Hand-over after the visit to a builder of large touring motorcycles. They need a hydraulic rear disc brake caliper, with the bracket that carries it on the wheel axle, for a new model. Volume is 20,000 a year.

What it joins (heights are from the axle's centre, with the swingarm level):
- **Disc:** 267 x 5 mm, used down to 4 mm. Its middle runs 27 mm inboard of the swingarm's inner face.
- **Axle:** 25 mm. It clamps the bracket between swingarm and wheel spacer, and 13 mm of its length is ours.
- **Swingarm guide:** straight, along the arm. It fits a 5 mm groove centred 36.8 mm up and a 3 mm deep hook 46.3 mm up. It takes the braking torque, and the bracket slides along it when the chain is adjusted.
- **Pedal circuit:** DOT 4, up to 70 bar, M10 x 1 banjo bolt.
- **Wheel speed sensor:** 10 mm body, 5 mm behind the axle and 47.5 mm up, with an M5 screw 12.5 mm further back.

What it must do:
- Brake with at least 500 N m at 50 bar. Count on a friction of 0.45.
- Take no permanent set at 70 bar with full friction. The tyre slips at about 630 N m.
- Hold 250 N m against rolling backward, for a loaded motorcycle on a hill.
- Stay within 190 mm of the axle's centre (wheel rim) and within 40 mm of the disc's middle on the spoke side.
- Weigh 1.4 kg at most, dry.
- Use up at least 2 mm of each pad with no adjustment.
- Be bled, and have its pads changed, with the wheel in place. Changing pads must not open the hydraulics.
- Keep the fluid from boiling on long descents, and work through spray, salt and dust.

Our side is a general brake and chassis parts maker. It has machining, turning, presses, welding and assembly, and suppliers for castings, forgings, extrusions, mouldings, powder metal, springs, heat treatment, finishes and standard hardware.

The designer's answer:

## What the pedal pressure turns into

I start with two 26 mm bores, 1,062 mm² together, centred 116.7 mm from the axle.

- **50 bar:** 5 N/mm² x 1,062 mm² = 5,310 N of clamp. Torque is 5,310 x 2 faces x 0.45 x 0.1167 m = 557 N m.
- **70 bar:** 7,430 N of clamp, 3,350 N of drag on each pad, and 780 N m.
- **Tyre slip:** 630 N m comes at about 56.5 bar.
- **Rolling backward:** 250 N m / 0.1167 m = 2,140 N, or 1,070 N a pad.

The drag is the hard load. It acts in the disc's plane, about 21 mm inboard of the bracket's plate, so it also twists the plate with 6,700 N x 0.021 m = 140 N m.

## Which side the pistons go, and who takes the drag

| Choice | Alternative | Why it loses |
|---|---|---|
| Pistons on the outer side only; the body floats and pulls the far pad | Fixed body, pistons on both sides | With the same bores and pistons, the spoke side takes 2.5 half disc + 0.4 clearance + 7.5 pad + 1.5 insulation + 27.5 piston + 6.5 floor = 46 mm; 40 is allowed. Shorter pistons might fit, but two more bores, pistons and sets of seals would still be needed |
| Two 26 mm pistons | One of equal area, 36.8 mm | With its outer edge at the same height, its centre drops to 110 mm and the torque to 526 N m. It also pushes only the middle of a 64 mm lining |
| Pads bear on a seat in the carrier | Pads hang in the body, drag goes through two 9 mm slide pins | 3,350 N x 20 mm / 71.6 mm³ = 940 MPa in each pin, the yield of class 10.9 steel |

So there are two castings: a carrier on the axle and guide, and a body that slides on it.

## A seat on the line of the drag

A post on the carrier reaches round the disc's rim. Its seat spans 115 to 130 mm from the axle, measured square to the pads, and the drag's line at about 119 mm falls inside it. Each pad plate has a 14 mm tongue in the seat and an eye on a 7 mm pad pin. The tongue has 0.1 mm of end play and the eye 0.3 mm round the pin, so the tongue touches first in forward braking.

The tongue's flat end is 10 x 4 mm: 3,350 / 40 = 84 MPa. With linings and disc worn out, the plates reach 1 mm into the disc's slot, and 3,350 / 30 = 112 MPa. The carrier's A357-T6 yields at about 210 MPa. A stainless abutment clip lines the seat.

A cast web on the wheel's side ties the carrier's arm to its boss against the twist. It ends 7.5 mm from the disc.

## A body that follows the wear

The far lining loses 2.5 mm (3.5 to 1), the disc 0.5 mm a side, and the running gap is 0.3 mm, so the body must move 3.3 mm. The body pin runs 20 mm deep in the carrier when new and 16.7 mm when worn. The carrier pin runs in a ribbed rubber boot, which takes up errors in spacing. A flat on the body pin vents its blind bore.

The body pin's bore leaves only 1.9 mm to the disc's slot. The pin is 142.4 mm from the axle and the slot reaches 136 mm.

The bridge over the disc is 24.5 mm deep and about 64 mm wide. Clamping bends it with 7,430 N x 39 mm, about 50 MPa with the direct pull. The gap's inner corners have R4, where I estimate a peak near 120 MPa; the body's A356-T6 yields at about 165.

## Pistons that reset themselves

A square-cut seal grips each piston. Its groove has a 0.5 mm chamfer on the disc side; the seal flexes into it and draws the piston back when pressure falls. As linings wear, the piston slips through. Full wear of both pads and the disc needs 6.8 mm of piston travel, and the seal stays covered for 16 mm. The thinnest outer wall of a cylinder, 3.1 mm at the seal groove, sees 7 x 15.1 / 3.1 = 34 MPa at 70 bar.

## Getting the air out in place

The caliper leans 28.5° forward, so the rear bore is higher. A gallery milled behind the pistons joins the bores. A 3 mm vent drilled across the top of the rear bore leads to the bleed screw, and a plug closes its mouth. The vent falls 13.5° toward the screw, so air has to be pumped through it.

## Pieces at 20,000 a year

| Piece | Material | Process and what it asks |
|---|---|---|
| Carrier | A357, T6 | Sand cast, milled, clear coated; 3° draft, 1.5 mm stock, chills where boss, web and arm meet |
| Body | A356, T6 | Sand cast round one core, machined, painted with bores masked; 1.5° draft, 27 mm gaps between the fingers for boring tools. A riser feeds the bridge, and heavy places need chills |
| Pistons (2) | 6061-T6 | Turned, hard anodised, polished to Ra 0.2 |
| Slide pins, pad pin | 23MnB4, toughened | Headed, plated; slide pins' grooves turned and threads rolled, body pin ground, pad pin cross drilled |
| Bleed screw | 11SMnPb30 | Turned from hexagon bar, plated |
| Pad plates (2) | S355 | Stamped, copper plated; webs no thinner than the plate |
| Linings (2) | Sintered bronze | Pressed, sintered onto the plates; studs and grooves formed along the press |
| Insulator | Phenolic laminate | Cut from 1.2 mm sheet |
| Heat shim, pad spring, abutment clip | 301 spring strip, 0.3 mm | Blanked and formed; 1.2 mm inside bends |
| Seals, boots, cap | EPDM | Moulded, boots and cap on cores; undercuts must strip |

High-pressure die casting loses for the two castings: trapped gas would blister in the T6 treatment and could leak at the bores.

Bought: an R-clip of 1.2 mm wire for the pad pin, and a 4 x 4 mm ball expander plug rated at 345 bar.

## Putting it together

1. Carrier: screw in the carrier pin with threadlocker, then fit the abutment clip and short boot.
2. Body: set the vent plug, then fit the seals, and the pistons through the finger gaps. Add bleed screw, cap, body pin (also with threadlocker), capped boot and pad spring.
3. Grease the pins and slide the body onto the carrier.
4. Clip insulator and heat shim to the near pad. Slide in both pads, tongue first, then fit the pad pin and its clip.

## Verdict on each target

| Target | Verdict |
|---|---|
| 500 N m at 50 bar | Met: 557 N m |
| No set at 70 bar | **Missed rolling backward:** the body pin yields, as told below. Forward, met by calculation: between boss and arm the carrier sees 154 to 184 MPa, by the play on the guide and with no help from friction, against about 210 for A357-T6. A356-T6, at 165, would fall short at the worst estimate. At tyre slip it is 124 to 149. A rig with the real guide must confirm it |
| 250 N m backward | **Not shown.** With worn pads the pins' shanks hold by calculation: body pin 2,140 x 23.3 / 71.6 = 696 MPa, pad pin about 211, against about 940. The body pin's M8 joint in its aluminium lug doesn't: 2,140 x 25.8 = 55,200 N mm, over the 219 mm³ of its hexagon's seat, adds 252 MPa at the edge, where A356-T6 yields at about 165. The stop that is still to come must take this load too, or the seat must grow; then it can be tested |
| Within 190 mm of the axle | Met: 168 mm |
| 40 mm on the spoke side | Met: 34 mm to the pad pin's end, 35 with the body fully in |
| 1.4 kg | To be tested; estimate 1.2 kg, without the stop that is still to come |
| 2 mm of pad wear | Met: 2.5 mm |
| Bled in place | To be tested; it needs brisk pumping |
| Pads changed in place | Hydraulics stay shut. Reaching the R-clip on the spoke side is to be tested |
| Fluid doesn't boil | To be tested |
| Spray, salt and dust | To be tested |
| Axle, guide, hose, sensor | Met: 25.1 mm bore, 13 mm boss, 5 mm groove and 3 mm hook in place, M10 x 1, 10.2 mm hole and M5 at 12.5 mm |

Still open:
- The web's room beside the hub and the disc's bolts must be confirmed on the motorcycle. I have to ask the buyer for both shapes; if they touch, the web must be reshaped and its stress worked out again.
- Phenolic laminate may char behind a very hot pad. If the descent test shows it, a mineral fibre sheet of the same thickness takes its place.
- The bleed cap has no tether and can be lost. One must be moulded on.

A trade-off I accept:
- The carrier's A357 stretches less than A356 before it breaks.

What I don't accept: full pressure while rolling backward would yield the body pin (6,700 x 23.3 / 71.6 = 2,180 MPa), which on a hill could cost the rider the brake. Before release, a stop between body and carrier, level with the disc so that no twist is left on the body pin, must take that drag before the pin or its seat in the lug yields. Its way round the pad spring, whose leg lies at that level, and a gap small enough to close in time have to be worked out. The model still lacks this stop.

The pad pin is 7 mm thick for the same load: 211 x 6,700 / 2,140 = 661 MPa. At 6 mm it would see 1,050 and yield.

design.py (build123d, millimetres) builds the pieces and their assembly, and ends with product, the parts list, where each made piece names the folder of its shop programs. Its other words: bodies: what moves as one, the first standing still; joins: how the copies of a body hold; joints: a tree, each at 0 in the pose drawn; holds_by: the pair that keeps a setting, or hand, or load; loose: taken away before the rest moves; stops: copies that meet at the end of a range; followers: pushed along until they touch; order: each copy with the way it comes from, and how far; show: about six seconds of the product at work; stands: false if it is held, hung or bolted down; mounted: what a wall, door or bench holds; comes_out: pulls right out; pushed: stays until it is moved on; bends: pressed aside as the other moves; part_of: the larger machine; yearly: how many are made in a year; spec: the ratings, loads, sizes and flows of such a product; tolerances: datums, sizes and fits that matter, by piece. Part 1 of 2:

FILE: design.py
"""Twin-piston floating rear brake caliper of a motorcycle, on its carrier."""
from functools import cache
from math import cos, radians, sin, sqrt, tan

from build123d import *

# z runs along the axle, from the outer face of the axle boss. The carrier has x along the swingarm.
# The caliper has u (its x) along the pads and v (its y) outward from the axle, and is turned by SWING.
SWING = -28.5
DISC_R, DISC_T, DISC_Z = 133.5, 5, -27  # the motorcycle's 267 x 5 disc
DISC_SLOT, DISC_SLOT_R = DISC_T + 3, DISC_R + 2.5  # the carrier's round-bottomed slot for it
STOCK = 1.5  # on cast faces that are machined
SINK, PORT_SINK, LEAD_IN = 0.55, 0.2, 0.3  # a countersink's radius per mm of thread; its width at a port, and where rubber goes in


def on_carrier(u, v, *radius):
    """A place or corner of the caliper, in the carrier's x and y."""
    place = Vector(u, v).rotate(Axis.Z, SWING)
    return (place.X, place.Y, *radius)


def on_gate(s, radius):
    """A corner on the carrier's straight edge that starts with the gate's flat."""
    return (GATE_CORNER[0] + s * cos(radians(GATE_ANGLE)), GATE_CORNER[1] + s * sin(radians(GATE_ANGLE)), radius)


def on_front(y, radius):
    """A corner on the carrier's front edge."""
    return (FRONT_X + y * tan(radians(FRONT_ANGLE)), y, radius)


def between(a, b, share, radius):
    """A corner on the straight edge from a to b."""
    return (a[0] + share * (b[0] - a[0]), a[1] + share * (b[1] - a[1]), radius)


# Slide pins, at (u, v); both run in silicone grease
CARRIER_PIN, BODY_PIN = (-10, 83), (51, 133)
PIN_D, PIN_M, PIN_PITCH, PIN_AF, PIN_HEX, SOCKET_D = 9, 8, 1.25, 13, 2.5, 21  # with room for a deep socket
PIN_GROOVE_W, PIN_COLLAR_D, PIN_COLLAR_W = 1.5, 11, 1  # the boot's lip snaps over the collar
CARRIER_PIN_L, BODY_PIN_L, PIN_PLAY = (13, 28), (13, 30), 0.07  # thread, shank
PIN_FLAT = 4.1  # from the body pin's axis; lets air and grease out of the blind bore
FLOAT_IN = 1  # the body can sink this far; it rises 3 as the far pad wears, and without the disc it pulls off

# Carrier. Outlines are corners (x, y, radius) at the parting.
CARRIER_PART, CARRIER_DRAFT = -7.5, 3
AXLE_D, AXLE_BREAK, AXLE_CORE_R, BOSS_R, BOSS_T = 25.1, 0.5, 10.5, 25, 13  # takes the 25 mm axle
GATE_CORNER, GATE_ANGLE, GATE_L, GATE_DRESS = (5.5, -30.7), 43, 37, 0.25
FRONT_X, FRONT_ANGLE = 112.5, 5
TOE = [(-15.5, -19.5, 2), on_gate(0, 2)]
NEAR_EDGE = [on_gate(70.5, 45), on_front(23.5, 9)]
EAR_EDGE = [(17, 55.5, 7), (-14, 55.5, 2), (-14, 43, 2), (-5.2, 43, 2), (-10.5, 18, 2)]
SEAT_U, SEAT_V, SEAT_W, SEAT_R = 43, 122.5, 15, 1.5  # the slot that takes the pads' drag, on the line of that drag
SEAT_MOUTH, SEAT_LEAD, NECK_V, NECK_R = 37.5, 1.5, 110, 12  # its milled face runs out into the arm
POST_EDGE = [on_front(63, 4), (125, 74, 8), on_front(88, 10), on_carrier(56, 143, 8), on_carrier(34, 143, 3)]
ARM_EDGE = [*POST_EDGE, on_carrier(34, 100.5, NECK_R)]
PIN_EDGE = [(43, 68.5, 4), (39, 86.5, 8), (22.5, 86.5, 8)]
OUTLINE = [*TOE, *NEAR_EDGE, *ARM_EDGE, *PIN_EDGE, *EAR_EDGE]
SHELF, SHELF_Z = [*TOE, on_gate(GATE_L, 2), (19, 14, 2)], -1
LAND, LAND_Z = [on_gate(30, 2), *NEAR_EDGE, on_front(39, 2), (8, 39, 2), (8, 0, 2)], -3.5
PLATE, PLATE_Z = [(14, 15, 2), (16, 36, 2), on_front(36, 2), on_front(62, 2), (60, 62, 10), (42, 68, 10), (19.5, 68, 3), *EAR_EDGE], -2.5
POCKET, POCKET_Z = [(9.5, 31.5, 4), (26.5, 61, 5), (45, 60.5, 6), (60, 26, 6), (44, 18, 20), (30, 4, 5), (12, 15, 3)], -4.5
ARM_Z, UNDER_Z = -5.5, -10.5
HUB_R, HEEL_AT, HEEL_R, HEEL_SLOPE = 19, (2.5, -22), 21, 45  # under the boss; the heel ramps up to the toe
BLOCK = [between(*NEAR_EDGE, 0.13, 2), NEAR_EDGE[1], on_front(56, 2), (21, 64, 2), (21, 29, 6), (63.5, 29, 4)]  # runs on under the groove
BLOCK_Z = -15
# The drag acts in the disc's plane and twists the plate, so a web on the wheel's side ties the arm to the boss
WEB, WEB_Z, WEB_DRAFT = [(-7, 15, 4), (15, -13, 4), (55, 23, 12), (100, 28, 6), (100, 64, 4), (25, 64, 6), (-3, 35, 6)], -17, 15
HUB_FACE_R = 33  # the boss's inner face is milled out to here, clear of the wheel's spacer
SEAM_STEP = [(74, CARRIER_PART), (81, -12.5), (130, -12.5), (130, CARRIER_PART)]  # x, z: the seam steps down on the block's edge
ARM_UNDER, ARM_RAMP = DISC_Z + DISC_SLOT / 2, Plane((21, 58, BLOCK_Z), z_dir=(1, 5, 7))  # beyond the ramp the underside is this deep
POST = [on_carrier(59, 109.5, 4), *POST_EDGE[1:], on_carrier(34, 107.5, 3)]  # reaches round the disc's rim
POST_Z = (-41, -9.5)
EAR_Y, SENSOR_X, SCREW_X, EAR_R, EAR_Z = 47.5, -5, -17.5, 8.3, -1.3
SENSOR_D, SENSOR_SCREW = 10.2, 5  # for a 10 mm wheel speed sensor and its M5 screw
RAIL_X, RAIL_Y, RAIL_Z = (50.5, 116), (46.3, 54), 5  # the groove's flank takes the braking torque on the swingarm's guide; the hook holds it there
HOOK_DEPTH, HOOK_GAP, GROOVE_X, GROOVE_Y, GROOVE_W = 3, 4.7, 31.2, 36.8, 5
GROOVE_Z = -9
PIN_SEAT_Z, BOOT_SEAT_Z, SPOT_D, ARM_STEP_X, ARM_STEP_Y, BOOT_STEP_Y = -7, -14, 18, 48, 72, 78
POST_STEP = [on_carrier(u, 135) for u in (20, 60)]  # lowers the post beyond the seat, clear of the boot
PIN_DRILL, REAM_SHORT = 8.8, 0.6  # the body pin's bore is reamed nearly to its floor
LIP_D, LIP_DEEP, BEAD_D, BEAD_W = 12.5, 3, 14, 1.5  # hold the short boot

# Body. Outlines are corners (u, v, radius) at the parting, which is the cast face of the bores' mouths.
MOUTH_Z, BODY_DRAFT = -14.5, 1.5
BODY_PART = MOUTH_Z - STOCK
BORE_U, BORE_V, BORE_D, FLOOR_Z = 16.5, 115.5, 26, 12.5
BORES = [(-BORE_U, BORE_V), (BORE_U, BORE_V)]
BARREL_R, WAIST_R, SHOULDER_Z, CROWN_Z, CROWN_SLOPE = 18.5, 4, 16, 19, 63
WAIST_RIB, WAIST_RIB_Z = [(-4.5, 106, 2.5), (4.5, 106, 2.5), (4.5, 120, 2.5), (-4.5, 120, 2.5)], 18
WAIST_WEB, WAIST_WEB_Z = [(-4, 120, 3), (13, 120, 3), (13, 134, 3), (-4, 134, 3)], 14  # covers the gallery
DUST_GROOVE, SEAL_GROOVE = (28.6, 1.5, 2), (30.2, 5.5, 3.5)  # diameter, from the mouth, width
ROLLBACK = 0.5  # the chamfer into which the seal flexes, to draw the piston back
RELIEF_D, RELIEF_W = 27.5, 6  # lets the fluid round the piston's closed end
GALLERY_D, GALLERY_W, GALLERY_AT = 20, SEAL_GROOVE[2], (8.5, 117)  # leads fluid and air from the top of the front bore to the rear one
SLEEVE_R, SLEEVE_Z, SLEEVE_D = 8.8, (4, 20), 11.4  # the boss of the capped boot
SLEEVE_ARM, SLEEVE_ARM_Z = [(-16, 83), (-4, 83), (-4, 110), (-16, 110)], 12
LUG, LUG_Z = [(24, 121, 0), (59.5, 124.5, 8), (59.5, 141.5, 8), (24, 141.5, 0)], (-4.5, 9)
PAD_PIN_AT, PAD_LUG_Z = (-43, 132), 0
PAD_LUG = [(-50, 139, 6.8), (-50, 125, 6.8)]
BRIDGE_U, BRIDGE_V, BRIDGE_LEAN = 34.5, (139, 167), 8  # its flanks lean in, so that the pad spring hooks behind them
BACK_U = BRIDGE_U - (BRIDGE_V[1] - BRIDGE_V[0]) * tan(radians(BRIDGE_LEAN))
BACK = [(BRIDGE_U, BRIDGE_V[0], 10), (BACK_U, BRIDGE_V[1], 12), (-BACK_U, BRIDGE_V[1], 12), (-BRIDGE_U, BRIDGE_V[0], 3)]
BRIDGE = [(BRIDGE_U, 118, 3), *BACK, (-30, 118, 3)]
JAW, JAW_Z = [(-37.5, 106, 3), (36, 106, 3), (36, 120, 10), *BACK, *PAD_LUG, (-37.5, 125, 4)], -56
BRIDGE_SIDE = [(100, 4, 0), (143, 4, 10), (171, -11, 0), (171, -43, 0), (153, JAW_Z, 10), (117, JAW_Z, 15), (100, -46, 0)]  # v, z
FINGER_GAP = 27  # lets the boring tools and the pistons in
ROOF_V, ROOF_R = 142.5, 4  # the pads' gap ends here, rounded where the clamping force bends the bridge
GAP_CORE = [(-62, 68, 4), (68, 68, 4), (68, ROOF_V - STOCK, 4), (-62, ROOF_V - STOCK, 4)]
SLEEVE_CORE = [(-26, 68, 4), (6, 68, 4), (6, 95.5, 4), (-26, 95.5, 4)]
LUG_CORE = [(35.5, 110, 4), (68, 110, 4), (68, 152, 4), (35.5, 152, 4)]
INLET_ANGLE, INLET_Z, INLET_L, INLET_BOSS_D = 52, 8, 31.5, 15
INLET_PORT = (10, 1, 11, 12.5)  # M10 x 1 for a banjo bolt: diameter, pitch, thread, drill
BLEED_U, BLEED_Z, BLEED_L, BLEED_BOSS_D = -4, 8.5, 35.5, 14
BLEED_PORT, PASSAGE_D = (8, 1.25, 12, 14), 3
# The vent is drilled across the top of the rear bore, the highest place as mounted, to the bleed screw's seat; its mouth is plugged.
VENT_ANGLE, VENT_R, VENT_OUT, VENT_BOSS_D = 15, 14, 15.5, 10
PLUG_D, PLUG_L, PLUG_SPREAD = 4, 4, 0.02

PISTON_D, PISTON_L, PISTON_BORE, PISTON_DEEP, PISTON_PIP, PISTON_LEAD = 25.92, 27.5, 20, 23, (10, 0.5), 1.5
SEAL, DUST_SEAL = (25.4, 2.65), (25.6, 1.4)  # free bore, width
PLATE_T, LINING_T, DISC_PLAY, EYE_D, TONGUE_W = 4, 3.5, 0.8, 7.6, 14
PAD_U, PAD_BOTTOM, PAD_TOP, PAD_R = 34, 101, 136, 6
STRIP_T, STRIP_R = 0.3, 1.2
TONGUE_U, TONGUE_V = SEAT_U - STRIP_T - 0.1, (SEAT_V - TONGUE_W / 2, SEAT_V + TONGUE_W / 2)
PAD = [(-PAD_U, PAD_BOTTOM, PAD_R), (PAD_U, PAD_BOTTOM, PAD_R), (PAD_U, TONGUE_V[0], 3), (TONGUE_U, TONGUE_V[0], 2), (TONGUE_U, TONGUE_V[1], 2),
       (PAD_U, TONGUE_V[1], 2), (PAD_U, PAD_TOP, 4), (-33.5, PAD_TOP, 6), (-38, 139.9, 6), (-50.9, 139.9, 7.8), (-50.9, 124.1, 7.8), (-PAD_U, 124.1, 6)]
LINING = [(-32, 101, 4), (0, 103.5, 200), (32, 101, 4), (31, 127.7, 4), (0, 133, 120), (-31, 127.7, 4)]  # centred on the pistons
LINING_GROOVE = (11, 2, 2)  # from the middle, width, depth
STUDS, STUD_D, STUD_L = [(-22, BORE_V), (22, BORE_V)], 7, 3  # key the lining into holes of the plate
INSULATOR_T, SHIM_V, SHIM_W = 1.2, (PAD_BOTTOM + PAD_TOP) / 2, PAD_TOP - PAD_BOTTOM
SHIM_INSET, SHIM_R, SHIM_TAB_AT = 1.7, 4, (-BORE_U, -9)  # the tabs' places are from the shim's middle
SHIM_TAB_W, SHIM_TAB_L, SHIM_TAB_OUT, SHIM_TAB_LEAN = 5, 4.5, 0.25, 3
PISTON_Z = FLOOR_Z - PISTON_L  # the piston's rim
NEAR_PAD_Z = PISTON_Z - STRIP_T - INSULATOR_T  # the plate's back
STROKE = DISC_T + DISC_PLAY  # new linings meet here; worn to 1 mm, they let the pistons go 5 further
FINGER_Z = NEAR_PAD_Z - 2 * (PLATE_T + LINING_T) - STROKE
GAP_W, GAP_Z = MOUTH_Z - FINGER_Z, (MOUTH_Z + FINGER_Z) / 2
PAD_PIN_D, PAD_PIN_HOLE, PAD_PIN_HEAD, CLIP_WIRE, CLIP_HOLE, CLIP_L = 7, 7.2, (9, 4), 1.2, 1.5, 20
CLIP_Z = JAW_Z - 1.8
PAD_PIN_L = PAD_LUG_Z - CLIP_Z + 3.2
SPRING_W, SPRING_KNEE_W, SPRING_LEG_W, SPRING_BELLY, SPRING_KNEE, SPRING_PRESS = GAP_W - 0.6, 14, 10, 8, 20, 0.2
SPRING_HOOK, SPRING_FLARE = 7, (2.2, 2.6)  # each leg grips this far up the bridge's flank, and ends in a lead-in
SPRING_FREE = 12  # degrees that its belly is bent further than it sits: about 20 N on the pads, or 6 N of grip without them
LINER_LEG, LINER_SPLAY, LINER_FLARE, LINER_TAB, LINER_TAB_W = 4.8, 4, 1.8, 2.5, 4

BLEED_TIP_D, BLEED_NOSE, BLEED_RELIEF, BLEED_AF, BLEED_HEX = 2, (5.8, 5.8), (6.4, 14.8), 12, (17, 21)
BLEED_BORE, BLEED_CROSS = (2.5, 3.2), (1.5, 3.9)  # diameter, from the tip
NIPPLE_NECK, NIPPLE_D, NIPPLE_L, CAP_WALL, CAP_LIP_D = (5, 2), 6, 6.5, 1.2, 4.7

# Boots: the middle line of the bellows as (r, z, radius), from the face that each stands on
BOOT_LIP_D, BOOT_LIP_R, BOOT_BORE = 8, 6.8, 9.4  # lips and ribs are drawn free, and grip the pins
BOOT_RIBS, BOOT_RIB_D, BOOT_RIB_W = 6, 8.7, 1.6  # the channels between them hold grease and vent the cap
BEAD_GRIP = 0.2  # the short boot's bead is drawn free, and presses so far into its groove's floor
BOOT_CAP = (13.2, 11.4, 9)  # the cap's foot and top across, and its height
BOOT_WALL = 0.8  # thin, deep folds follow the body as the far pad wears, and leave the lips in their grooves
BOOT_NECK_R = (LIP_D - BOOT_WALL) / 2
CAPPED_FOLDS = [(6.6, -0.6, 0), (8.3, -1.8, 0.6), (4.3, -3.1, 0.6), (8.9, -4.7, 0.6), (6.25, -6.1, 0.7), (6.25, -7.7, 0)]
SHORT_FOLDS = [(5.4, 6.2, 0), (7, 6.2, 0.7), (8.6, 4.7, 0.6), (4.4, 3.1, 0.6), (8.9, 1.5, 0.6), (BOOT_NECK_R, 0.4, 0.7), (BOOT_NECK_R, -2, 0)]

LIFT = PAD_PIN_L - PAD_LUG_Z
POINT = tan(radians(31))  # a 118 degree drill's cone, per mm of radius
UP, DOWN = (Align.CENTER, Align.CENTER, Align.MIN), (Align.CENTER, Align.CENTER, Align.MAX)
INLET = Plane((BORE_U, BORE_V, INLET_Z), x_dir=(0, 0, 1), z_dir=Vector(1, 0).rotate(Axis.Z, INLET_ANGLE)).offset(INLET_L)
BLEED = Plane((BLEED_U, BORE_V, BLEED_Z), x_dir=(0, 0, 1), z_dir=(0, 1, 0)).offset(BLEED_L)
VENT_WAY = Vector(-1, 0).rotate(Axis.Z, VENT_ANGLE)
VENT = Plane(Vector(*BORES[0], BLEED_Z) + VENT_R * VENT_WAY.rotate(Axis.Z, -90), x_dir=(0, 0, 1), z_dir=VENT_WAY).offset(VENT_OUT)
VENT_PASSAGE = (VENT.origin.X - BLEED_U) / VENT_WAY.X
INLET_PASSAGE, BLEED_PASSAGE = INLET_L - BORE_D / 2 + 1, BLEED.origin.Y - VENT.offset(-VENT_PASSAGE).origin.Y
GATE_CUT = [tuple(Vector(GATE_CORNER) + Vector(s, GATE_DRESS - SPOT_D / 2).rotate(Axis.Z, GATE_ANGLE))[:2] for s in (-8, GATE_L)]
PIN_SEAT_CUT = [tuple(Vector(on_carrier(*CARRIER_PIN)) + Vector(x, 0))[:2] for x in (-22, 25)]
PIN_SHANK_Z = PIN_HEX + PIN_GROOVE_W + PIN_COLLAR_W
PIN_FLAT_Z = PIN_SHANK_Z + 2
PIN_BORE_Z = LUG_Z[0] - PIN_HEX - BODY_PIN_L[1] - FLOAT_IN


def tap_drill(d, pitch):
    return round(d - pitch + 0.01, 1)


BLEED_SEAT = BLEED_PORT[3] + (tap_drill(*BLEED_PORT[:2]) - PASSAGE_D) / 2 * POINT + (PASSAGE_D - BLEED_TIP_D) / 2  # the tip's depth, shut


def rounded(corners):
    """A face through corners (x, y, radius), or (x, y) where they are sharp."""
    with BuildSketch() as face:
        with BuildLine():
            FilletPolyline([c[:2] for c in corners], radius=[c[2] if len(c) > 2 else 0 for c in corners], close=True)
        make_face()
    return face.sketch


def slot(a, b, r):
    """A face of radius r round the line from a to b, or round one point."""
    with BuildSketch() as face:
        if a == b:
            with Locations(a):
                Circle(r)
        else:
            SlotCenterPoint((Vector(a) + Vector(b)) / 2, b, 2 * r)
    return face.sketch


def drafted(outline, parting, z, angle, edge=0):
    """An outline drawn from the parting to z, with draft, and its far edge rounded."""
    way = 1 if z > parting else -1
    with BuildPart() as slab:
        with BuildSketch(Plane.XY.offset(parting)):
            add(rounded(outline) if isinstance(outline, list) else outline)
        extrude(amount=z - parting, dir=(0, 0, 1))
        draft([f for f in slab.faces() if abs(f.normal_at().Z) < 0.5], Plane((0, 0, parting), z_dir=(0, 0, way)), angle)
        if edge:
            fillet(slab.faces().sort_by(Axis.Z)[-1 if way > 0 else 0].edges(), edge)
    return slab.part


def turned(profile):
    """A profile of corners (r, z), revolved about z."""
    with BuildPart() as piece:
        with BuildSketch(Plane.XZ):
            add(rounded(profile))
        revolve()
    return piece.part


def tapped_hole(d, length):
    """A thread right through, from its countersink at z = 0 down."""
    return turned([(0, 0), (SINK * d, 0), (d / 2, d / 2 - SINK * d), (d / 2, -length), (0, -length)])


def port(d, pitch, thread, drill, passage):
    """A spot face at z = 0, and under it the thread, the drill's cone and the passage."""
    core, r = tap_drill(d, pitch) / 2, PASSAGE_D / 2
    return turned([(0, 20), (SPOT_D / 2, 20), (SPOT_D / 2, 0), (d / 2 + PORT_SINK, 0), (d / 2, -PORT_SINK), (d / 2, -thread), (core, -thread),
                   (core, -drill), (r, -drill - (core - r) * POINT), (r, -passage), (0, -passage - r * POINT)])


@cache
def carrier_casting():
    def level(outline, z, edge=1.2):
        return drafted(outline, CARRIER_PART, z, CARRIER_DRAFT, edge)

    def foot(builder, z):
        return [e for e in builder.edges(Select.NEW) if all(abs(v.Z - z) < 0.01 for v in e.vertices())]

    axle, ear = (0, 0), slot((SCREW_X, EAR_Y), (SENSOR_X, EAR_Y), EAR_R)
    heel = level(SHELF, -BOSS_T - STOCK) & drafted(slot(HEEL_AT, HEEL_AT, HEEL_R), CARRIER_PART, -BOSS_T - STOCK, HEEL_SLOPE)
    arm = split(level(OUTLINE, ARM_UNDER), ARM_RAMP)
    rail = [(RAIL_X[i], RAIL_Y[j] - (1 - j) * (STOCK + 0.7), 2) for i, j in ((0, 0), (1, 0), (1, 1), (0, 1))]
    with BuildPart() as seam:
        add(drafted(BLOCK, CARRIER_PART, BLOCK_Z, 0.5))
        with BuildSketch(Plane.XZ):
            add(rounded(SEAM_STEP))
        extrude(amount=-GROOVE_Y, mode=Mode.INTERSECT)
    with BuildPart() as casting:
        add(level(PLATE, PLATE_Z))
        add(level(rail, RAIL_Z))
        fillet(foot(casting, PLATE_Z), 2)
        for outline, z in ((OUTLINE, ARM_Z), (OUTLINE, UNDER_Z), (LAND, LAND_Z)):
            add(level(outline, z))
        add(drafted(POCKET, POCKET_Z + 3, POCKET_Z, 20, 0.8), mode=Mode.SUBTRACT)
        add(level(slot(axle, axle, BOSS_R), UNDER_Z))
        add(drafted(WEB, CARRIER_PART, WEB_Z, WEB_DRAFT, 1.2))
        fillet(foot(casting, UNDER_Z), 2)
        add(level(slot(axle, axle, HUB_R), -BOSS_T - STOCK, 0))
        fillet(foot(casting, UNDER_Z), 2)
        add(heel)
        for outline, z in ((SHELF, SHELF_Z), (BLOCK, BLOCK_Z)):
            add(level(outline, z))
        add(seam.part)
        add(arm)
        add(level(POST, POST_Z[0] - STOCK))
        add(level(slot(axle, axle, BOSS_R), STOCK, 0))
        add(level(ear, EAR_Z + STOCK, 0))
        add(level(ear, UNDER_Z))
        add(turned([(0, -20), (AXLE_CORE_R + 0.7, -20), (AXLE_CORE_R, CARRIER_PART), (AXLE_CORE_R + 0.7, 5), (0, 5)]), mode=Mode.SUBTRACT)
    return casting.part

def make_carrier():
    r, y, (pin_x, pin_y) = AXLE_D / 2, RAIL_Y[0], on_carrier(*BODY_PIN)
    with BuildPart() as carrier:
        add(carrier_casting())
        # axle bore and the boss's two faces
        add(turned([(0, 5), (36, 5), (36, 0), (r + AXLE_BREAK, 0), (r, -AXLE_BREAK), (r, AXLE_BREAK - BOSS_T), (r + AXLE_BREAK, -BOSS_T),
                    (HUB_FACE_R, -BOSS_T), (HUB_FACE_R, -20), (0, -20)]), mode=Mode.SUBTRACT)
        # the flat that is left of the gate
        with BuildSketch():
            add(slot(*GATE_CUT, SPOT_D / 2))
        extrude(amount=-20, mode=Mode.SUBTRACT)
        # sensor seat
        with BuildSketch(Plane.XY.offset(EAR_Z)):
            add(slot((SCREW_X, EAR_Y), (SENSOR_X, EAR_Y), SPOT_D / 2))
        extrude(amount=5, mode=Mode.SUBTRACT)
        with Locations((SENSOR_X, EAR_Y, EAR_Z)):
            Hole(SENSOR_D / 2)
        with Locations((SCREW_X, EAR_Y, EAR_Z)):
            add(tapped_hole(SENSOR_SCREW, 20), mode=Mode.SUBTRACT)
        # hook and groove
        with BuildSketch(Plane.YZ.offset(RAIL_X[0] - 1)):
            Polygon((GROOVE_Y, PLATE_Z), (y + HOOK_DEPTH, PLATE_Z), (y + HOOK_DEPTH, PLATE_Z + HOOK_GAP), (y, PLATE_Z + HOOK_GAP),
                    (y, RAIL_Z + 1), (GROOVE_Y, RAIL_Z + 1), align=None)
        extrude(amount=80, mode=Mode.SUBTRACT)
        with BuildSketch(Plane.XY.offset(GROOVE_Z)):
            add(slot((GROOVE_X, GROOVE_Y), (130, GROOVE_Y), GROOVE_W / 2))
        extrude(amount=10, mode=Mode.SUBTRACT)
        # the carrier pin's seat and thread
        with BuildSketch(Plane.XY.offset(PIN_SEAT_Z)):
            add(slot(*PIN_SEAT_CUT, SOCKET_D / 2))
        extrude(amount=10, mode=Mode.SUBTRACT)
        with Locations((*on_carrier(*CARRIER_PIN), PIN_SEAT_Z)):
            add(tapped_hole(PIN_M, 20), mode=Mode.SUBTRACT)
        # the arm is stepped down under the body's lug, and again round the short boot
        with BuildSketch(Plane.XY.offset(POST_Z[1])):
            add(rounded([(ARM_STEP_X, ARM_STEP_Y, SPOT_D / 2), (135, ARM_STEP_Y), (135, 130), (ARM_STEP_X, 130)]))
        extrude(amount=10, mode=Mode.SUBTRACT)
        with BuildSketch(Plane.XY.offset(BOOT_SEAT_Z)):
            left, far = pin_x - SPOT_D / 2, pin_y + SPOT_D / 2
            add(rounded([(left, BOOT_STEP_Y, SPOT_D / 2), (135, BOOT_STEP_Y), (135, far), (left, far, SPOT_D / 2)]))
            add(slot(*POST_STEP, SPOT_D / 2))
        extrude(amount=10, mode=Mode.SUBTRACT)
        # the body pin's blind bore, with the groove for the boot's bead
        with Locations((pin_x, pin_y, BOOT_SEAT_Z)):
            deep = PIN_BORE_Z - BOOT_SEAT_Z
            add(turned([(0, 0), (LIP_D / 2 + LEAD_IN, 0), (LIP_D / 2, -LEAD_IN), (LIP_D / 2, BEAD_W - LIP_DEEP), (BEAD_D / 2, BEAD_W - LIP_DEEP),
                        (BEAD_D / 2, -LIP_DEEP), (PIN_D / 2, -LIP_DEEP), (PIN_D / 2, deep + REAM_SHORT), (PIN_DRILL / 2, deep + REAM_SHORT),
                        (PIN_DRILL / 2, deep), (0, deep)]), mode=Mode.SUBTRACT)
        # the slot for the disc, the post's end and face, and the pads' seat with its lead-in
        with BuildSketch(Plane.XZ):
            with Locations((0, DISC_Z)):
                SlotOverall(2 * DISC_SLOT_R, DISC_SLOT)
            split(bisect_by=Plane.YZ)
        revolve(mode=Mode.SUBTRACT)
        split(bisect_by=Plane.XY.offset(POST_Z[0]))
        inner, outer = SEAT_V - SEAT_W / 2, SEAT_V + SEAT_W / 2
        seat = [(SEAT_MOUTH - 1, inner - SEAT_LEAD - 1), (SEAT_MOUTH + SEAT_LEAD, inner),
                (SEAT_U, inner, SEAT_R), (SEAT_U, outer, SEAT_R), (SEAT_MOUTH - 1, outer)]
        with BuildSketch(Plane.XY.offset(POST_Z[1])):
            add(slot(*(on_carrier(SEAT_MOUTH - NECK_R, v) for v in (NECK_V, 160)), NECK_R))
            add(rounded([on_carrier(*corner) for corner in seat]))
        extrude(amount=POST_Z[0], mode=Mode.SUBTRACT)
    return carrier.part


def port_boss(face, d, length):
    """A round boss that ends at this face, on a rib down to the parting."""
    half = d / 2 + (face.origin.Z - BODY_PART) * tan(radians(BODY_DRAFT))
    with BuildPart() as boss:
        add(drafted([(-length, -half), (2, -half), (2, half), (-length, half)], BODY_PART, face.origin.Z + d / 2, BODY_DRAFT))
        fillet(boss.faces().sort_by(Axis.Z)[-1].edges().filter_by(Axis.X), d / 2 - 0.3)
        fillet([e for e in boss.faces().sort_by(Axis.X)[-1].edges() if e.center().Z > BODY_PART + 1], 2)
    return Plane((face.origin.X, face.origin.Y, 0), x_dir=face.z_dir, z_dir=(0, 0, 1)) * boss.part


@cache
def body_pattern():
    """The body's outside as it is drawn from the sand."""
    def level(outline, z, edge=1.5):
        return drafted(outline, BODY_PART, z, BODY_DRAFT, edge)

    def seams(builder):
        return [e for e in builder.edges(Select.NEW) if e.center().Z > BODY_PART + 0.01]

    with BuildSketch() as barrels:
        with Locations(BORES):
            Circle(BARREL_R)
        fillet([v for v in barrels.vertices() if abs(v.X) < 1e-6], WAIST_R)
    with BuildPart() as sleeve:
        add(level(SLEEVE_ARM, SLEEVE_ARM_Z, 0))
        fillet(sleeve.faces().sort_by(Axis.Z)[-1].edges().sort_by(SortBy.LENGTH)[-2:], 4)
        add(level(slot(CARRIER_PIN, CARRIER_PIN, SLEEVE_R), SLEEVE_Z[1], 1))
        fillet(seams(sleeve), 3)
    with BuildPart() as bridge:
        add(level(BRIDGE, 8, 0))
        add(level(JAW, JAW_Z - 2, 0))
        with BuildSketch(Plane.YZ):
            add(rounded(BRIDGE_SIDE))
        extrude(amount=60, both=True, mode=Mode.INTERSECT)
        fillet(bridge.edges(Select.NEW), 2)
    with BuildPart() as pattern:
        add(level(barrels.sketch, SHOULDER_Z, 0))
        extrude(pattern.faces().sort_by(Axis.Z)[-1], CROWN_Z - SHOULDER_Z, taper=CROWN_SLOPE)
        fillet(pattern.edges().filter_by_position(Axis.Z, SHOULDER_Z - 0.01, SHOULDER_Z + 0.01), 2.5)
        for feature, blend in ((sleeve.part, 3), (port_boss(BLEED, BLEED_BOSS_D, BLEED_L), 2), (port_boss(INLET, INLET_BOSS_D, INLET_L - 6), 2),
                               (level(LUG, LUG_Z[1]), 2), (level([*PAD_LUG, (-26, 125), (-26, 139)], PAD_LUG_Z), 2),
                               (port_boss(VENT, VENT_BOSS_D, VENT_PASSAGE), 2)):
            add(feature)
            fillet(seams(pattern), blend)
        add(level(WAIST_RIB, WAIST_RIB_Z, 1))
        add(level(WAIST_WEB, WAIST_WEB_Z))
        add(bridge.part)
        for u, v in BORES:
            add(drafted(slot((u, 90), (u, v), FINGER_GAP / 2 - STOCK), JAW_Z, GAP_Z, BODY_DRAFT), mode=Mode.SUBTRACT)
    return pattern.part


@cache
def body_core():
    """The sand that keeps the pads' gap, the bores and the room under both pin bosses free."""
    with BuildPart() as core:
        add(drafted(GAP_CORE, BODY_PART, FINGER_Z + STOCK, BODY_DRAFT, 2))
        add(drafted(SLEEVE_CORE, BODY_PART, SLEEVE_Z[0] - STOCK, BODY_DRAFT, 3))
        add(drafted(LUG_CORE, BODY_PART, LUG_Z[0] - STOCK, BODY_DRAFT, 2))
        for bore in BORES:
            add(drafted(slot(bore, bore, BORE_D / 2 - STOCK), BODY_PART, FLOOR_Z - STOCK, BODY_DRAFT, 2))
    return core.part


def make_body():
    r, dust, seal = BORE_D / 2, MOUTH_Z + DUST_GROOVE[1], MOUTH_Z + SEAL_GROOVE[1]
    bore = [(0, MOUTH_Z), (r + LEAD_IN, MOUTH_Z), (r, MOUTH_Z + LEAD_IN), (r, dust), (DUST_GROOVE[0] / 2, dust),
            (DUST_GROOVE[0] / 2, dust + DUST_GROOVE[2]), (r, dust + DUST_GROOVE[2]), (r, seal - ROLLBACK), (r + ROLLBACK, seal),
            (SEAL_GROOVE[0] / 2, seal), (SEAL_GROOVE[0] / 2, seal + SEAL_GROOVE[2]), (r, seal + SEAL_GROOVE[2]), (r, FLOOR_Z - RELIEF_W),
            (RELIEF_D / 2, FLOOR_Z - RELIEF_W), (RELIEF_D / 2, FLOOR_Z), (0, FLOOR_Z)]
    with BuildPart() as body:
        add(body_pattern())
        add(body_core(), mode=Mode.SUBTRACT)
        # the pads' gap
        with BuildSketch(Plane.YZ):
            add(rounded([(94, FINGER_Z), (ROOF_V, FINGER_Z, ROOF_R), (ROOF_V, MOUTH_Z, ROOF_R), (94, MOUTH_Z)]))
        extrude(amount=70, both=True, mode=Mode.SUBTRACT)
        # three fingers
        with BuildSketch(Plane.XY.offset(GAP_Z)):
            for u, v in BORES:
                add(slot((u, 90), (u, v), FINGER_GAP / 2))
        extrude(amount=JAW_Z, mode=Mode.SUBTRACT)
        # bores with their grooves, and the gallery between them
        with Locations(BORES):
            add(turned(bore), mode=Mode.SUBTRACT)
        with Locations([(side * GALLERY_AT[0], GALLERY_AT[1], FLOOR_Z) for side in (-1, 1)]):
            Cylinder(GALLERY_D / 2, GALLERY_W, align=DOWN, mode=Mode.SUBTRACT)
        # the three pins
        with Locations((*CARRIER_PIN, SLEEVE_Z[0])):
            Cylinder(SPOT_D / 2, 5, align=DOWN, mode=Mode.SUBTRACT)
            Cylinder(SLEEVE_D / 2, 30, align=UP, mode=Mode.SUBTRACT)
            Cone(SLEEVE_D / 2 + LEAD_IN, SLEEVE_D / 2, LEAD_IN, align=UP, mode=Mode.SUBTRACT)
        with Locations(Pos(*BODY_PIN, LUG_Z[0]) * Rot(180, 0, 0)):
            Cylinder(SOCKET_D / 2, 5, align=UP, mode=Mode.SUBTRACT)
            add(tapped_hole(PIN_M, 20), mode=Mode.SUBTRACT)
        with Locations(PAD_PIN_AT):
            Hole(PAD_PIN_HOLE / 2)
        # ports
        add(INLET * port(*INLET_PORT, INLET_PASSAGE), mode=Mode.SUBTRACT)
        add(BLEED * port(*BLEED_PORT, BLEED_PASSAGE), mode=Mode.SUBTRACT)
        # the vent, with its spot face and the plug's seat
        plug, vent = PLUG_D / 2, PASSAGE_D / 2
        add(VENT * turned([(0, 5), (VENT_BOSS_D / 2, 5), (VENT_BOSS_D / 2, 0), (plug, 0), (plug, -PLUG_L), (vent, -PLUG_L - (plug - vent) * POINT),
                           (vent, -VENT_PASSAGE), (0, -VENT_PASSAGE - vent * POINT)]), mode=Mode.SUBTRACT)
    return body.part


def make_vent_plug():
    """A ribbed sleeve with a ball in it, which is driven home to spread the ribs into the wall of a drilled hole; drawn spread."""
    r = (PLUG_D + PLUG_SPREAD) / 2
    return turned([(0, -0.5), (r - 0.6, -0.5), (r - 0.6, 0), (r, 0), (r, -PLUG_L), (0, -PLUG_L)])


PISTON_PROFILE = [(0, PISTON_L), (PISTON_PIP[0] / 2, PISTON_L), (PISTON_PIP[0] / 2 + PISTON_PIP[1], PISTON_L - PISTON_PIP[1]),
                  (PISTON_D / 2 - PISTON_LEAD * tan(radians(20)), PISTON_L - PISTON_PIP[1]), (PISTON_D / 2, PISTON_L - PISTON_PIP[1] - PISTON_LEAD),
                  (PISTON_D / 2, 0.3), (PISTON_D / 2 - 0.3, 0), (PISTON_BORE / 2, 0), (PISTON_BORE / 2, PISTON_DEEP), (0, PISTON_DEEP)]


def make_piston():
    """A cup, open toward the pad; the pip keeps it off the bore's floor."""
    return turned(PISTON_PROFILE)


def make_pressure_seal():
    """A ring of oblong section, drawn free: the piston squeezes it by 11%, and its groove leaves it room to swell in hot fluid."""
    outer, inner, width = SEAL_GROOVE[0] / 2, SEAL[0] / 2, SEAL[1]
    return turned([(inner, 0), (outer, 0), (outer, width), (inner, width)])


def make_dust_seal():
    """A thin ring with two wiping lips, drawn free."""
    outer, inner, width = DUST_GROOVE[0] / 2, DUST_SEAL[0] / 2, DUST_SEAL[1]
    return turned([(inner, 0), (outer, 0), (outer, width), (inner, width), (inner, width - 0.35), (inner + 0.6, width / 2), (inner, 0.35)])


def slide_pin(thread, shank, d):
    """Thread below z = 0; above it the hexagon, the groove for the boot's lip, the collar, and the shank."""
    blank, lip, top = (PIN_M - 0.65 * PIN_PITCH) / 2, PIN_HEX + PIN_GROOVE_W, PIN_HEX + shank
    with BuildPart() as pin:
        add(turned([(0, -thread), (blank - 0.5, -thread), (PIN_M / 2, 0.9 - thread), (PIN_M / 2, -PIN_PITCH), (blank, -PIN_PITCH), (blank, 0),
                    (PIN_D / 2, 0), (PIN_D / 2, lip), (PIN_COLLAR_D / 2, lip), (PIN_COLLAR_D / 2, lip + PIN_COLLAR_W), (d / 2, lip + PIN_COLLAR_W),
                    (d / 2, top - 1.2), (d / 2 - 0.7, top), (0, top)]))
        with BuildSketch():
            RegularPolygon(PIN_AF / 2, 6, major_radius=False)
        extrude(amount=PIN_HEX)
    return pin.part


def make_carrier_pin():
    return slide_pin(*CARRIER_PIN_L, PIN_D)


def make_body_pin():
    with BuildPart() as pin:
        add(slide_pin(*BODY_PIN_L, PIN_D - PIN_PLAY))
        with Locations((PIN_FLAT, 0, PIN_FLAT_Z)):
            Box(1, PIN_D, BODY_PIN_L[1], align=(Align.MIN, Align.CENTER, Align.MIN), mode=Mode.SUBTRACT)
    return pin.part


def folds(line):
    """The section of a bellows' wall."""
    with BuildSketch() as wall:
        with BuildLine() as middle:
            FilletPolyline([c[:2] for c in line], radius=[c[2] for c in line[1:-1]])
        trace(middle.line, BOOT_WALL)
    return wall.sketch


def make_capped_boot():
    """A ribbed bush through the body's boss, closed by a cap above it, with a flange and bellows below."""
    r, long, lip = SLEEVE_D / 2, SLEEVE_Z[1] - SLEEVE_Z[0], PIN_SEAT_Z + PIN_HEX - SLEEVE_Z[0]
    top, bore = long + BOOT_CAP[2], BOOT_BORE / 2
    with BuildPart() as boot:
        with BuildSketch(Plane.XZ):
            add(rounded([(bore, -1.2), (7.5, -1.2, 0.5), (7.5, 0, 0.3), (r, 0), (r, long), (BOOT_CAP[0] / 2, long), (BOOT_CAP[1] / 2, top, 1),
                         (0, top), (0, top - 1.5), (bore, top - 1.5, 0.7)]))
            add(folds(CAPPED_FOLDS))
            add(rounded([(BOOT_LIP_D / 2, lip), (BOOT_LIP_R, lip), (BOOT_LIP_R, lip + PIN_GROOVE_W, 0.3), (BOOT_LIP_D / 2, lip + PIN_GROOVE_W)]))
        revolve()
        with BuildSketch():
            with PolarLocations(bore, BOOT_RIBS):
                Rectangle(BOOT_BORE - BOOT_RIB_D, BOOT_RIB_W)
        extrude(amount=long)
        with Locations((0, -r, long)):  # the cap's flat
            Box(10, 2, BOOT_CAP[2], align=(Align.CENTER, Align.MAX, Align.MIN), mode=Mode.SUBTRACT)
    return boot.part


def make_short_boot():
    """Its bead lies in the carrier's groove, its lip in the body pin's."""
    top, r, bead = LUG_Z[0] - PIN_HEX - BOOT_SEAT_Z, LIP_D / 2 - BOOT_WALL, BEAD_D / 2 + BEAD_GRIP
    with BuildPart() as boot:
        with BuildSketch(Plane.XZ):
            add(folds(SHORT_FOLDS))
            add(rounded([(BOOT_LIP_D / 2, top - PIN_GROOVE_W), (BOOT_LIP_R, top - PIN_GROOVE_W), (BOOT_LIP_R, top, 0.2), (BOOT_LIP_D / 2, top)]))
            add(rounded([(r, -LIP_DEEP), (bead, -LIP_DEEP, 0.6), (bead, BEAD_W - LIP_DEEP, 0.3), (r, BEAD_W - LIP_DEEP)]))
        revolve()
    return boot.part


def make_pad_plate():
    with BuildPart() as plate:
        with BuildSketch():
            add(rounded(PAD))
            with Locations(PAD_PIN_AT):
                Circle(EYE_D / 2, mode=Mode.SUBTRACT)
            with Locations(STUDS):
                Circle(STUD_D / 2, mode=Mode.SUBTRACT)
        extrude(amount=PLATE_T)
    return plate.part


def make_lining():
    """Friction face up. Two grooves shed water and dust, and are gone when the pad is due for changing."""
    u, w, deep = LINING_GROOVE
    with BuildPart() as lining:
        with BuildSketch():
            add(rounded(LINING))
        extrude(amount=LINING_T)
        with Locations((-u, BORE_V, LINING_T), (u, BORE_V, LINING_T)):
            Box(w, 40, deep, align=DOWN, mode=Mode.SUBTRACT)
        with Locations(STUDS):
            Cylinder(STUD_D / 2, STUD_L, align=DOWN)
    return lining.part

def make_pad_pin():
    r, (head, high) = PAD_PIN_D / 2, PAD_PIN_HEAD
    with BuildPart() as pin:
        add(turned([(0, high), (head / 2, high, 1), (head / 2, 0, 0.3), (r, 0), (r, 1.2 - PAD_PIN_L), (r - 0.7, -PAD_PIN_L), (0, -PAD_PIN_L)]))
        with Locations((0, 0, CLIP_Z - PAD_LUG_Z)):
            Cylinder(CLIP_HOLE / 2, head, rotation=(0, 90, 0), mode=Mode.SUBTRACT)
    return pin.part


def make_r_clip():
    """The straight leg lies in the pin's cross hole, the wavy one grips the pin."""
    grip, loop, bend, y = (PAD_PIN_D + CLIP_WIRE) / 2 + 0.05, 2.4 * CLIP_WIRE, 2 * CLIP_WIRE, 3.2 * CLIP_WIRE
    x = sqrt((grip + bend) ** 2 - y ** 2)
    back = -x - sqrt((bend + loop) ** 2 - (y - loop) ** 2)
    f, g, tip = loop / (loop + bend), grip / (grip + bend), CLIP_L + back - loop - CLIP_WIRE / 2
    with BuildPart() as clip:
        with BuildLine() as wire:
            Line((tip, 0), (back, 0))
            a = TangentArc((back, 0), (back + f * (-x - back), loop + f * (y - loop)), tangent=(-1, 0))
            b = TangentArc(a @ 1, (-g * x, g * y), tangent=a % 1)
            c = TangentArc(b @ 1, (g * x, g * y), tangent=b % 1)
            TangentArc(c @ 1, (x + 0.77 * bend, y - 0.64 * bend), tangent=c % 1)
        with BuildSketch(Plane((tip, 0, 0), z_dir=(-1, 0, 0))):
            Circle(CLIP_WIRE / 2)
        sweep(path=wire.line)
    return clip.part


def strip(points):
    """The section of a bent strip round its middle line."""
    with BuildSketch() as section:
        with BuildLine() as middle:
            FilletPolyline(points, radius=STRIP_R + STRIP_T / 2)
        trace(middle.line, STRIP_T)
    return section.sketch


INSULATOR = [(x * (PAD_U - STRIP_R), y * (SHIM_W / 2 - STRIP_R), PAD_R) for x, y in ((-1, -1), (1, -1), (1, 1), (-1, 1))]


def make_insulator():
    """Keeps the near pad's heat from pistons, seals and fluid."""
    with BuildPart() as insulator:
        with BuildSketch():
            add(rounded(INSULATOR))
        extrude(amount=INSULATOR_T)
    return insulator.part


def shim_tab(edge):
    """The corner and the tip of a tab that grips the plate's edge."""
    corner = Vector(edge + SHIM_TAB_OUT, STRIP_T / 2)
    return [tuple(p)[:2] for p in (corner, corner - Vector(0, SHIM_TAB_L).rotate(Axis.Z, -SHIM_TAB_LEAN))]


def make_heat_shim():
    """Covers the insulator and takes the pistons' thrust; four tabs shut the insulator in and grip the plate."""
    with BuildPart() as shim:
        with BuildSketch():
            RectangleRounded(2 * (PAD_U - SHIM_INSET), SHIM_W - 2 * SHIM_INSET, SHIM_R)
        extrude(amount=STRIP_T)
        for plane, edge in ((Plane.YZ.offset(SHIM_TAB_AT[0]), SHIM_W / 2), (Plane.XZ.offset(-SHIM_TAB_AT[1]), PAD_U)):
            with BuildSketch(plane):
                add(strip([(-x, z) for x, z in shim_tab(edge)[::-1]] + shim_tab(edge)))
            extrude(amount=SHIM_TAB_W / 2, both=True)
    return shim.part


def flank(v):
    """The bridge's half width in the middle of the pads' gap."""
    return BRIDGE_U - (v - BRIDGE_V[0]) * tan(radians(BRIDGE_LEAN)) - (BODY_PART - GAP_Z) * tan(radians(BODY_DRAFT))


# The middle line of half the pad spring, from its belly: knee, heel, the crease that grips the bridge, and tip
SPRING_FOOT = ROOF_V - PAD_TOP + SPRING_PRESS - STRIP_T / 2
SPRING_CREASE = Vector(flank(ROOF_V + SPRING_HOOK) - SPRING_PRESS - STRIP_T / 2, SPRING_FOOT + SPRING_HOOK)
SPRING_HALF = [(SPRING_BELLY / 2, STRIP_T / 2), (SPRING_KNEE, SPRING_FOOT), (flank(ROOF_V) + 2, SPRING_FOOT),
               tuple(SPRING_CREASE)[:2], tuple(SPRING_CREASE + SPRING_FLARE)[:2]]


def make_pad_spring():
    """A bow: its belly presses on both plates, its feet lie on the roof, and its legs snap round the bridge."""
    belly, leg = (SPRING_BELLY / 2 + 1, SPRING_W / 2), (SPRING_KNEE + 6, SPRING_LEG_W / 2)
    plan = [belly, (SPRING_KNEE, SPRING_KNEE_W / 2), leg, (2 * BRIDGE_U, leg[1])]
    plan += [(x, -y) for x, y in plan[::-1]]
    with BuildPart() as spring:
        with BuildSketch(Plane.XZ):
            add(strip([(-x, z) for x, z in SPRING_HALF[::-1]] + SPRING_HALF))
        extrude(amount=SPRING_W / 2, both=True)
        with BuildSketch():
            Polygon(*plan, *((-x, -y) for x, y in plan), align=None)
        extrude(amount=SPRING_HALF[-1][1] + 1, mode=Mode.INTERSECT)
    return spring.part


# The middle line of the abutment clip, from the middle of the seat's floor: outer leg, floor, inner leg and its lead-in
LINER_L, LINER_Y = POST_Z[1] - POST_Z[0], (SEAT_W - STRIP_T) / 2
LINER_ROOT, LINER_SPREAD = Vector(-STRIP_T / 2, LINER_Y - 0.05), Vector(-LINER_LEG, 0).rotate(Axis.Z, -LINER_SPLAY)
LINER_KNEE = Vector(LINER_ROOT.X, -LINER_ROOT.Y) + Vector(0.7 - LINER_LEG, 0).rotate(Axis.Z, LINER_SPLAY)
LINER = [tuple(p)[:2] for p in (LINER_ROOT + LINER_SPREAD, LINER_ROOT, (LINER_ROOT.X, -LINER_ROOT.Y), LINER_KNEE, LINER_KNEE - (LINER_FLARE, LINER_FLARE))]
LINER_TAB_Z = LINER_L / 2 + STRIP_R + STRIP_T / 2
LINER_END = [(LINER_TAB, -LINER_TAB_Z), (-STRIP_T / 2, -LINER_TAB_Z), (-STRIP_T / 2, LINER_TAB_Z), (LINER_TAB, LINER_TAB_Z)]
LINER_SLOT_Z, LINER_WEB = DISC_Z - sum(POST_Z) / 2, 3  # the web of the outer leg passes outside the disc


def make_abutment_clip():
    """A channel that lines the pads' seat, notched for the disc: its legs spring against the flanks, a tab hooks over each end."""
    with BuildPart() as clip:
        with BuildSketch():
            add(strip(LINER))
        extrude(amount=LINER_L / 2 - 0.5, both=True)
        with BuildSketch(Plane.XZ):
            add(strip(LINER_END))
        extrude(amount=LINER_TAB_W / 2, both=True)
        with BuildSketch(Plane.XY.offset(LINER_SLOT_Z)):
            web = LINER[0][0] + LINER_WEB
            Polygon((-SEAT_W, -SEAT_W), (1, -SEAT_W), (1, SEAT_W), (web, SEAT_W), (web, 0), (-SEAT_W, 0), align=None)
        extrude(amount=DISC_SLOT / 2, both=True, mode=Mode.SUBTRACT)
    return clip.part


BLEED_END = BLEED_HEX[1] + NIPPLE_L
NIPPLE = [(NIPPLE_NECK[0] / 2, BLEED_HEX[1]), (NIPPLE_NECK[0] / 2, BLEED_HEX[1] + NIPPLE_NECK[1]), (NIPPLE_D / 2, BLEED_HEX[1] + NIPPLE_NECK[1]),
          (NIPPLE_D / 2, BLEED_HEX[1] + NIPPLE_NECK[1] + 1), (NIPPLE_NECK[0] / 2, BLEED_END)]
BLEED_STEM = [(BLEED_TIP_D / 2, 0), (BLEED_NOSE[0] / 2, (BLEED_NOSE[0] - BLEED_TIP_D) / 2), (BLEED_NOSE[0] / 2, BLEED_NOSE[1]),
              (BLEED_PORT[0] / 2, BLEED_NOSE[1] + (BLEED_PORT[0] - BLEED_NOSE[0]) / 2), (BLEED_PORT[0] / 2, BLEED_RELIEF[1]),
              (BLEED_RELIEF[0] / 2, BLEED_RELIEF[1]), (BLEED_RELIEF[0] / 2, BLEED_HEX[0])]


def make_bleed_screw():
    r, low = BLEED_BORE[0] / 2, BLEED_BORE[1]
    with BuildPart() as screw:
        add(turned([(0, 0), *BLEED_STEM, *NIPPLE, (0, BLEED_END)]))
        with BuildSketch(Plane.XY.offset(BLEED_HEX[0])):
            RegularPolygon(BLEED_AF / 2, 6, major_radius=False)
        extrude(amount=BLEED_HEX[1] - BLEED_HEX[0])
        add(turned([(0, low - r * POINT), (r, low), (r, BLEED_END), (0, BLEED_END)]), mode=Mode.SUBTRACT)
        with Locations((0, 0, BLEED_CROSS[1])):
            Cylinder(BLEED_CROSS[0] / 2, BLEED_AF, rotation=(0, 90, 0), mode=Mode.SUBTRACT)
    return screw.part


def make_bleed_cap():
    """Its lip snaps into the nipple's neck."""
    r, low, top = NIPPLE_D / 2 + CAP_WALL, BLEED_HEX[1] + 0.3, BLEED_END + CAP_WALL
    return turned([(CAP_LIP_D / 2, low), (CAP_LIP_D / 2, NIPPLE[1][1]), *NIPPLE[2:], (0, BLEED_END), (0, top), (r - 0.5, top, 0.8), (r, low, 0.4)])


# Where the pieces stand
CARRIER = Pos(0, 0, LIFT)
CALIPER = CARRIER * Rot(0, 0, SWING)
BLEEDER = CALIPER * BLEED.offset(-BLEED_SEAT).location * Rot(0, 0, -10)
if __name__ == "__main__":
    piston, seal, dust_seal, plate, lining = make_piston(), make_pressure_seal(), make_dust_seal(), make_pad_plate(), make_lining()
    assembly = Compound(children=[
        CARRIER * make_carrier(),  # Carrier-1
        CALIPER * Pos(*CARRIER_PIN, PIN_SEAT_Z) * make_carrier_pin(),  # Carrier pin-1
        CALIPER * Pos(SEAT_U, SEAT_V, sum(POST_Z) / 2) * make_abutment_clip(),  # Abutment clip-1
        CALIPER * Pos(*BODY_PIN, BOOT_SEAT_Z) * make_short_boot(),  # Short boot-1
        CALIPER * make_body(),  # Body-1
        CALIPER * Pos(*BODY_PIN, LUG_Z[0]) * Rot(180, 0, 0) * make_body_pin(),  # Body pin-1
        CALIPER * Pos(*CARRIER_PIN, SLEEVE_Z[0]) * make_capped_boot(),  # Capped boot-1
        *[CALIPER * Pos(u, v, MOUTH_Z + SEAL_GROOVE[1]) * seal for u, v in BORES],  # Pressure seal
        *[CALIPER * Pos(u, v, MOUTH_Z + DUST_GROOVE[1]) * dust_seal for u, v in BORES],  # Dust seal
        *[CALIPER * Pos(u, v, PISTON_Z) * piston for u, v in BORES],  # Piston
        CALIPER * Pos(0, 0, NEAR_PAD_Z - PLATE_T) * plate,  # Pad plate-1
        CALIPER * Pos(0, 0, NEAR_PAD_Z - PLATE_T) * Rot(0, 180, 0) * lining,  # Lining-1
        CALIPER * Pos(0, 0, FINGER_Z) * plate,  # Pad plate-2
        CALIPER * Pos(0, 0, FINGER_Z + PLATE_T) * lining,  # Lining-2
        CALIPER * Pos(0, PAD_TOP - SPRING_PRESS, GAP_Z) * Rot(-90, 0, 0) * make_pad_spring(),  # Pad spring-1
        CALIPER * Pos(*PAD_PIN_AT, PAD_LUG_Z) * make_pad_pin(),  # Pad pin-1
        CALIPER * Pos(*PAD_PIN_AT, CLIP_Z) * Rot(0, 180, 0) * make_r_clip(),  # R-clip-1
        BLEEDER * make_bleed_screw(),  # Bleed screw-1
        BLEEDER * make_bleed_cap(),  # Bleed cap-1
        CALIPER * VENT.location * make_vent_plug(),  # Vent plug-1
        CALIPER * Pos(0, SHIM_V, NEAR_PAD_Z) * make_insulator(),  # Insulator-1
        CALIPER * Pos(0, SHIM_V, PISTON_Z - STRIP_T) * make_heat_shim(),  # Heat shim-1
    ])


def at(u, v, z):
    """A place of the caliper, in the product's frame."""
    return [*on_carrier(u, v), z + LIFT]


def thread(male, d, pitch, start, end):
    return {"male": male, "d": d, "pitch": pitch, "from": list(start), "to": list(end)}


def made(folder, material, finish, **more):
    return {"folder": folder, "material": material, "finish": finish, **more}


def pump(travel, seconds):
    """The pistons advance, and the body floats the other way by half as much."""
    return {"move": {"piston 1": travel, "piston 2": travel, "float": travel / 2}, "seconds": seconds}


ALONG, OUTWARD = [*on_carrier(1, 0), 0], [*on_carrier(0, 1), 0]
ABOVE, BELOW, BACKWARD = [0, 0, 1], [0, 0, -1], [-c for c in ALONG]
DRAG, DRAG_V = 3300, 119  # newtons on each pad at 70 bar, with a friction of 0.45, and their line
product = {
    "name": "Motorcycle rear brake caliper on its carrier",
    "yearly": 20000,
    "part_of": "motorcycle", "stands": False, "mounted": ["Carrier-1"],
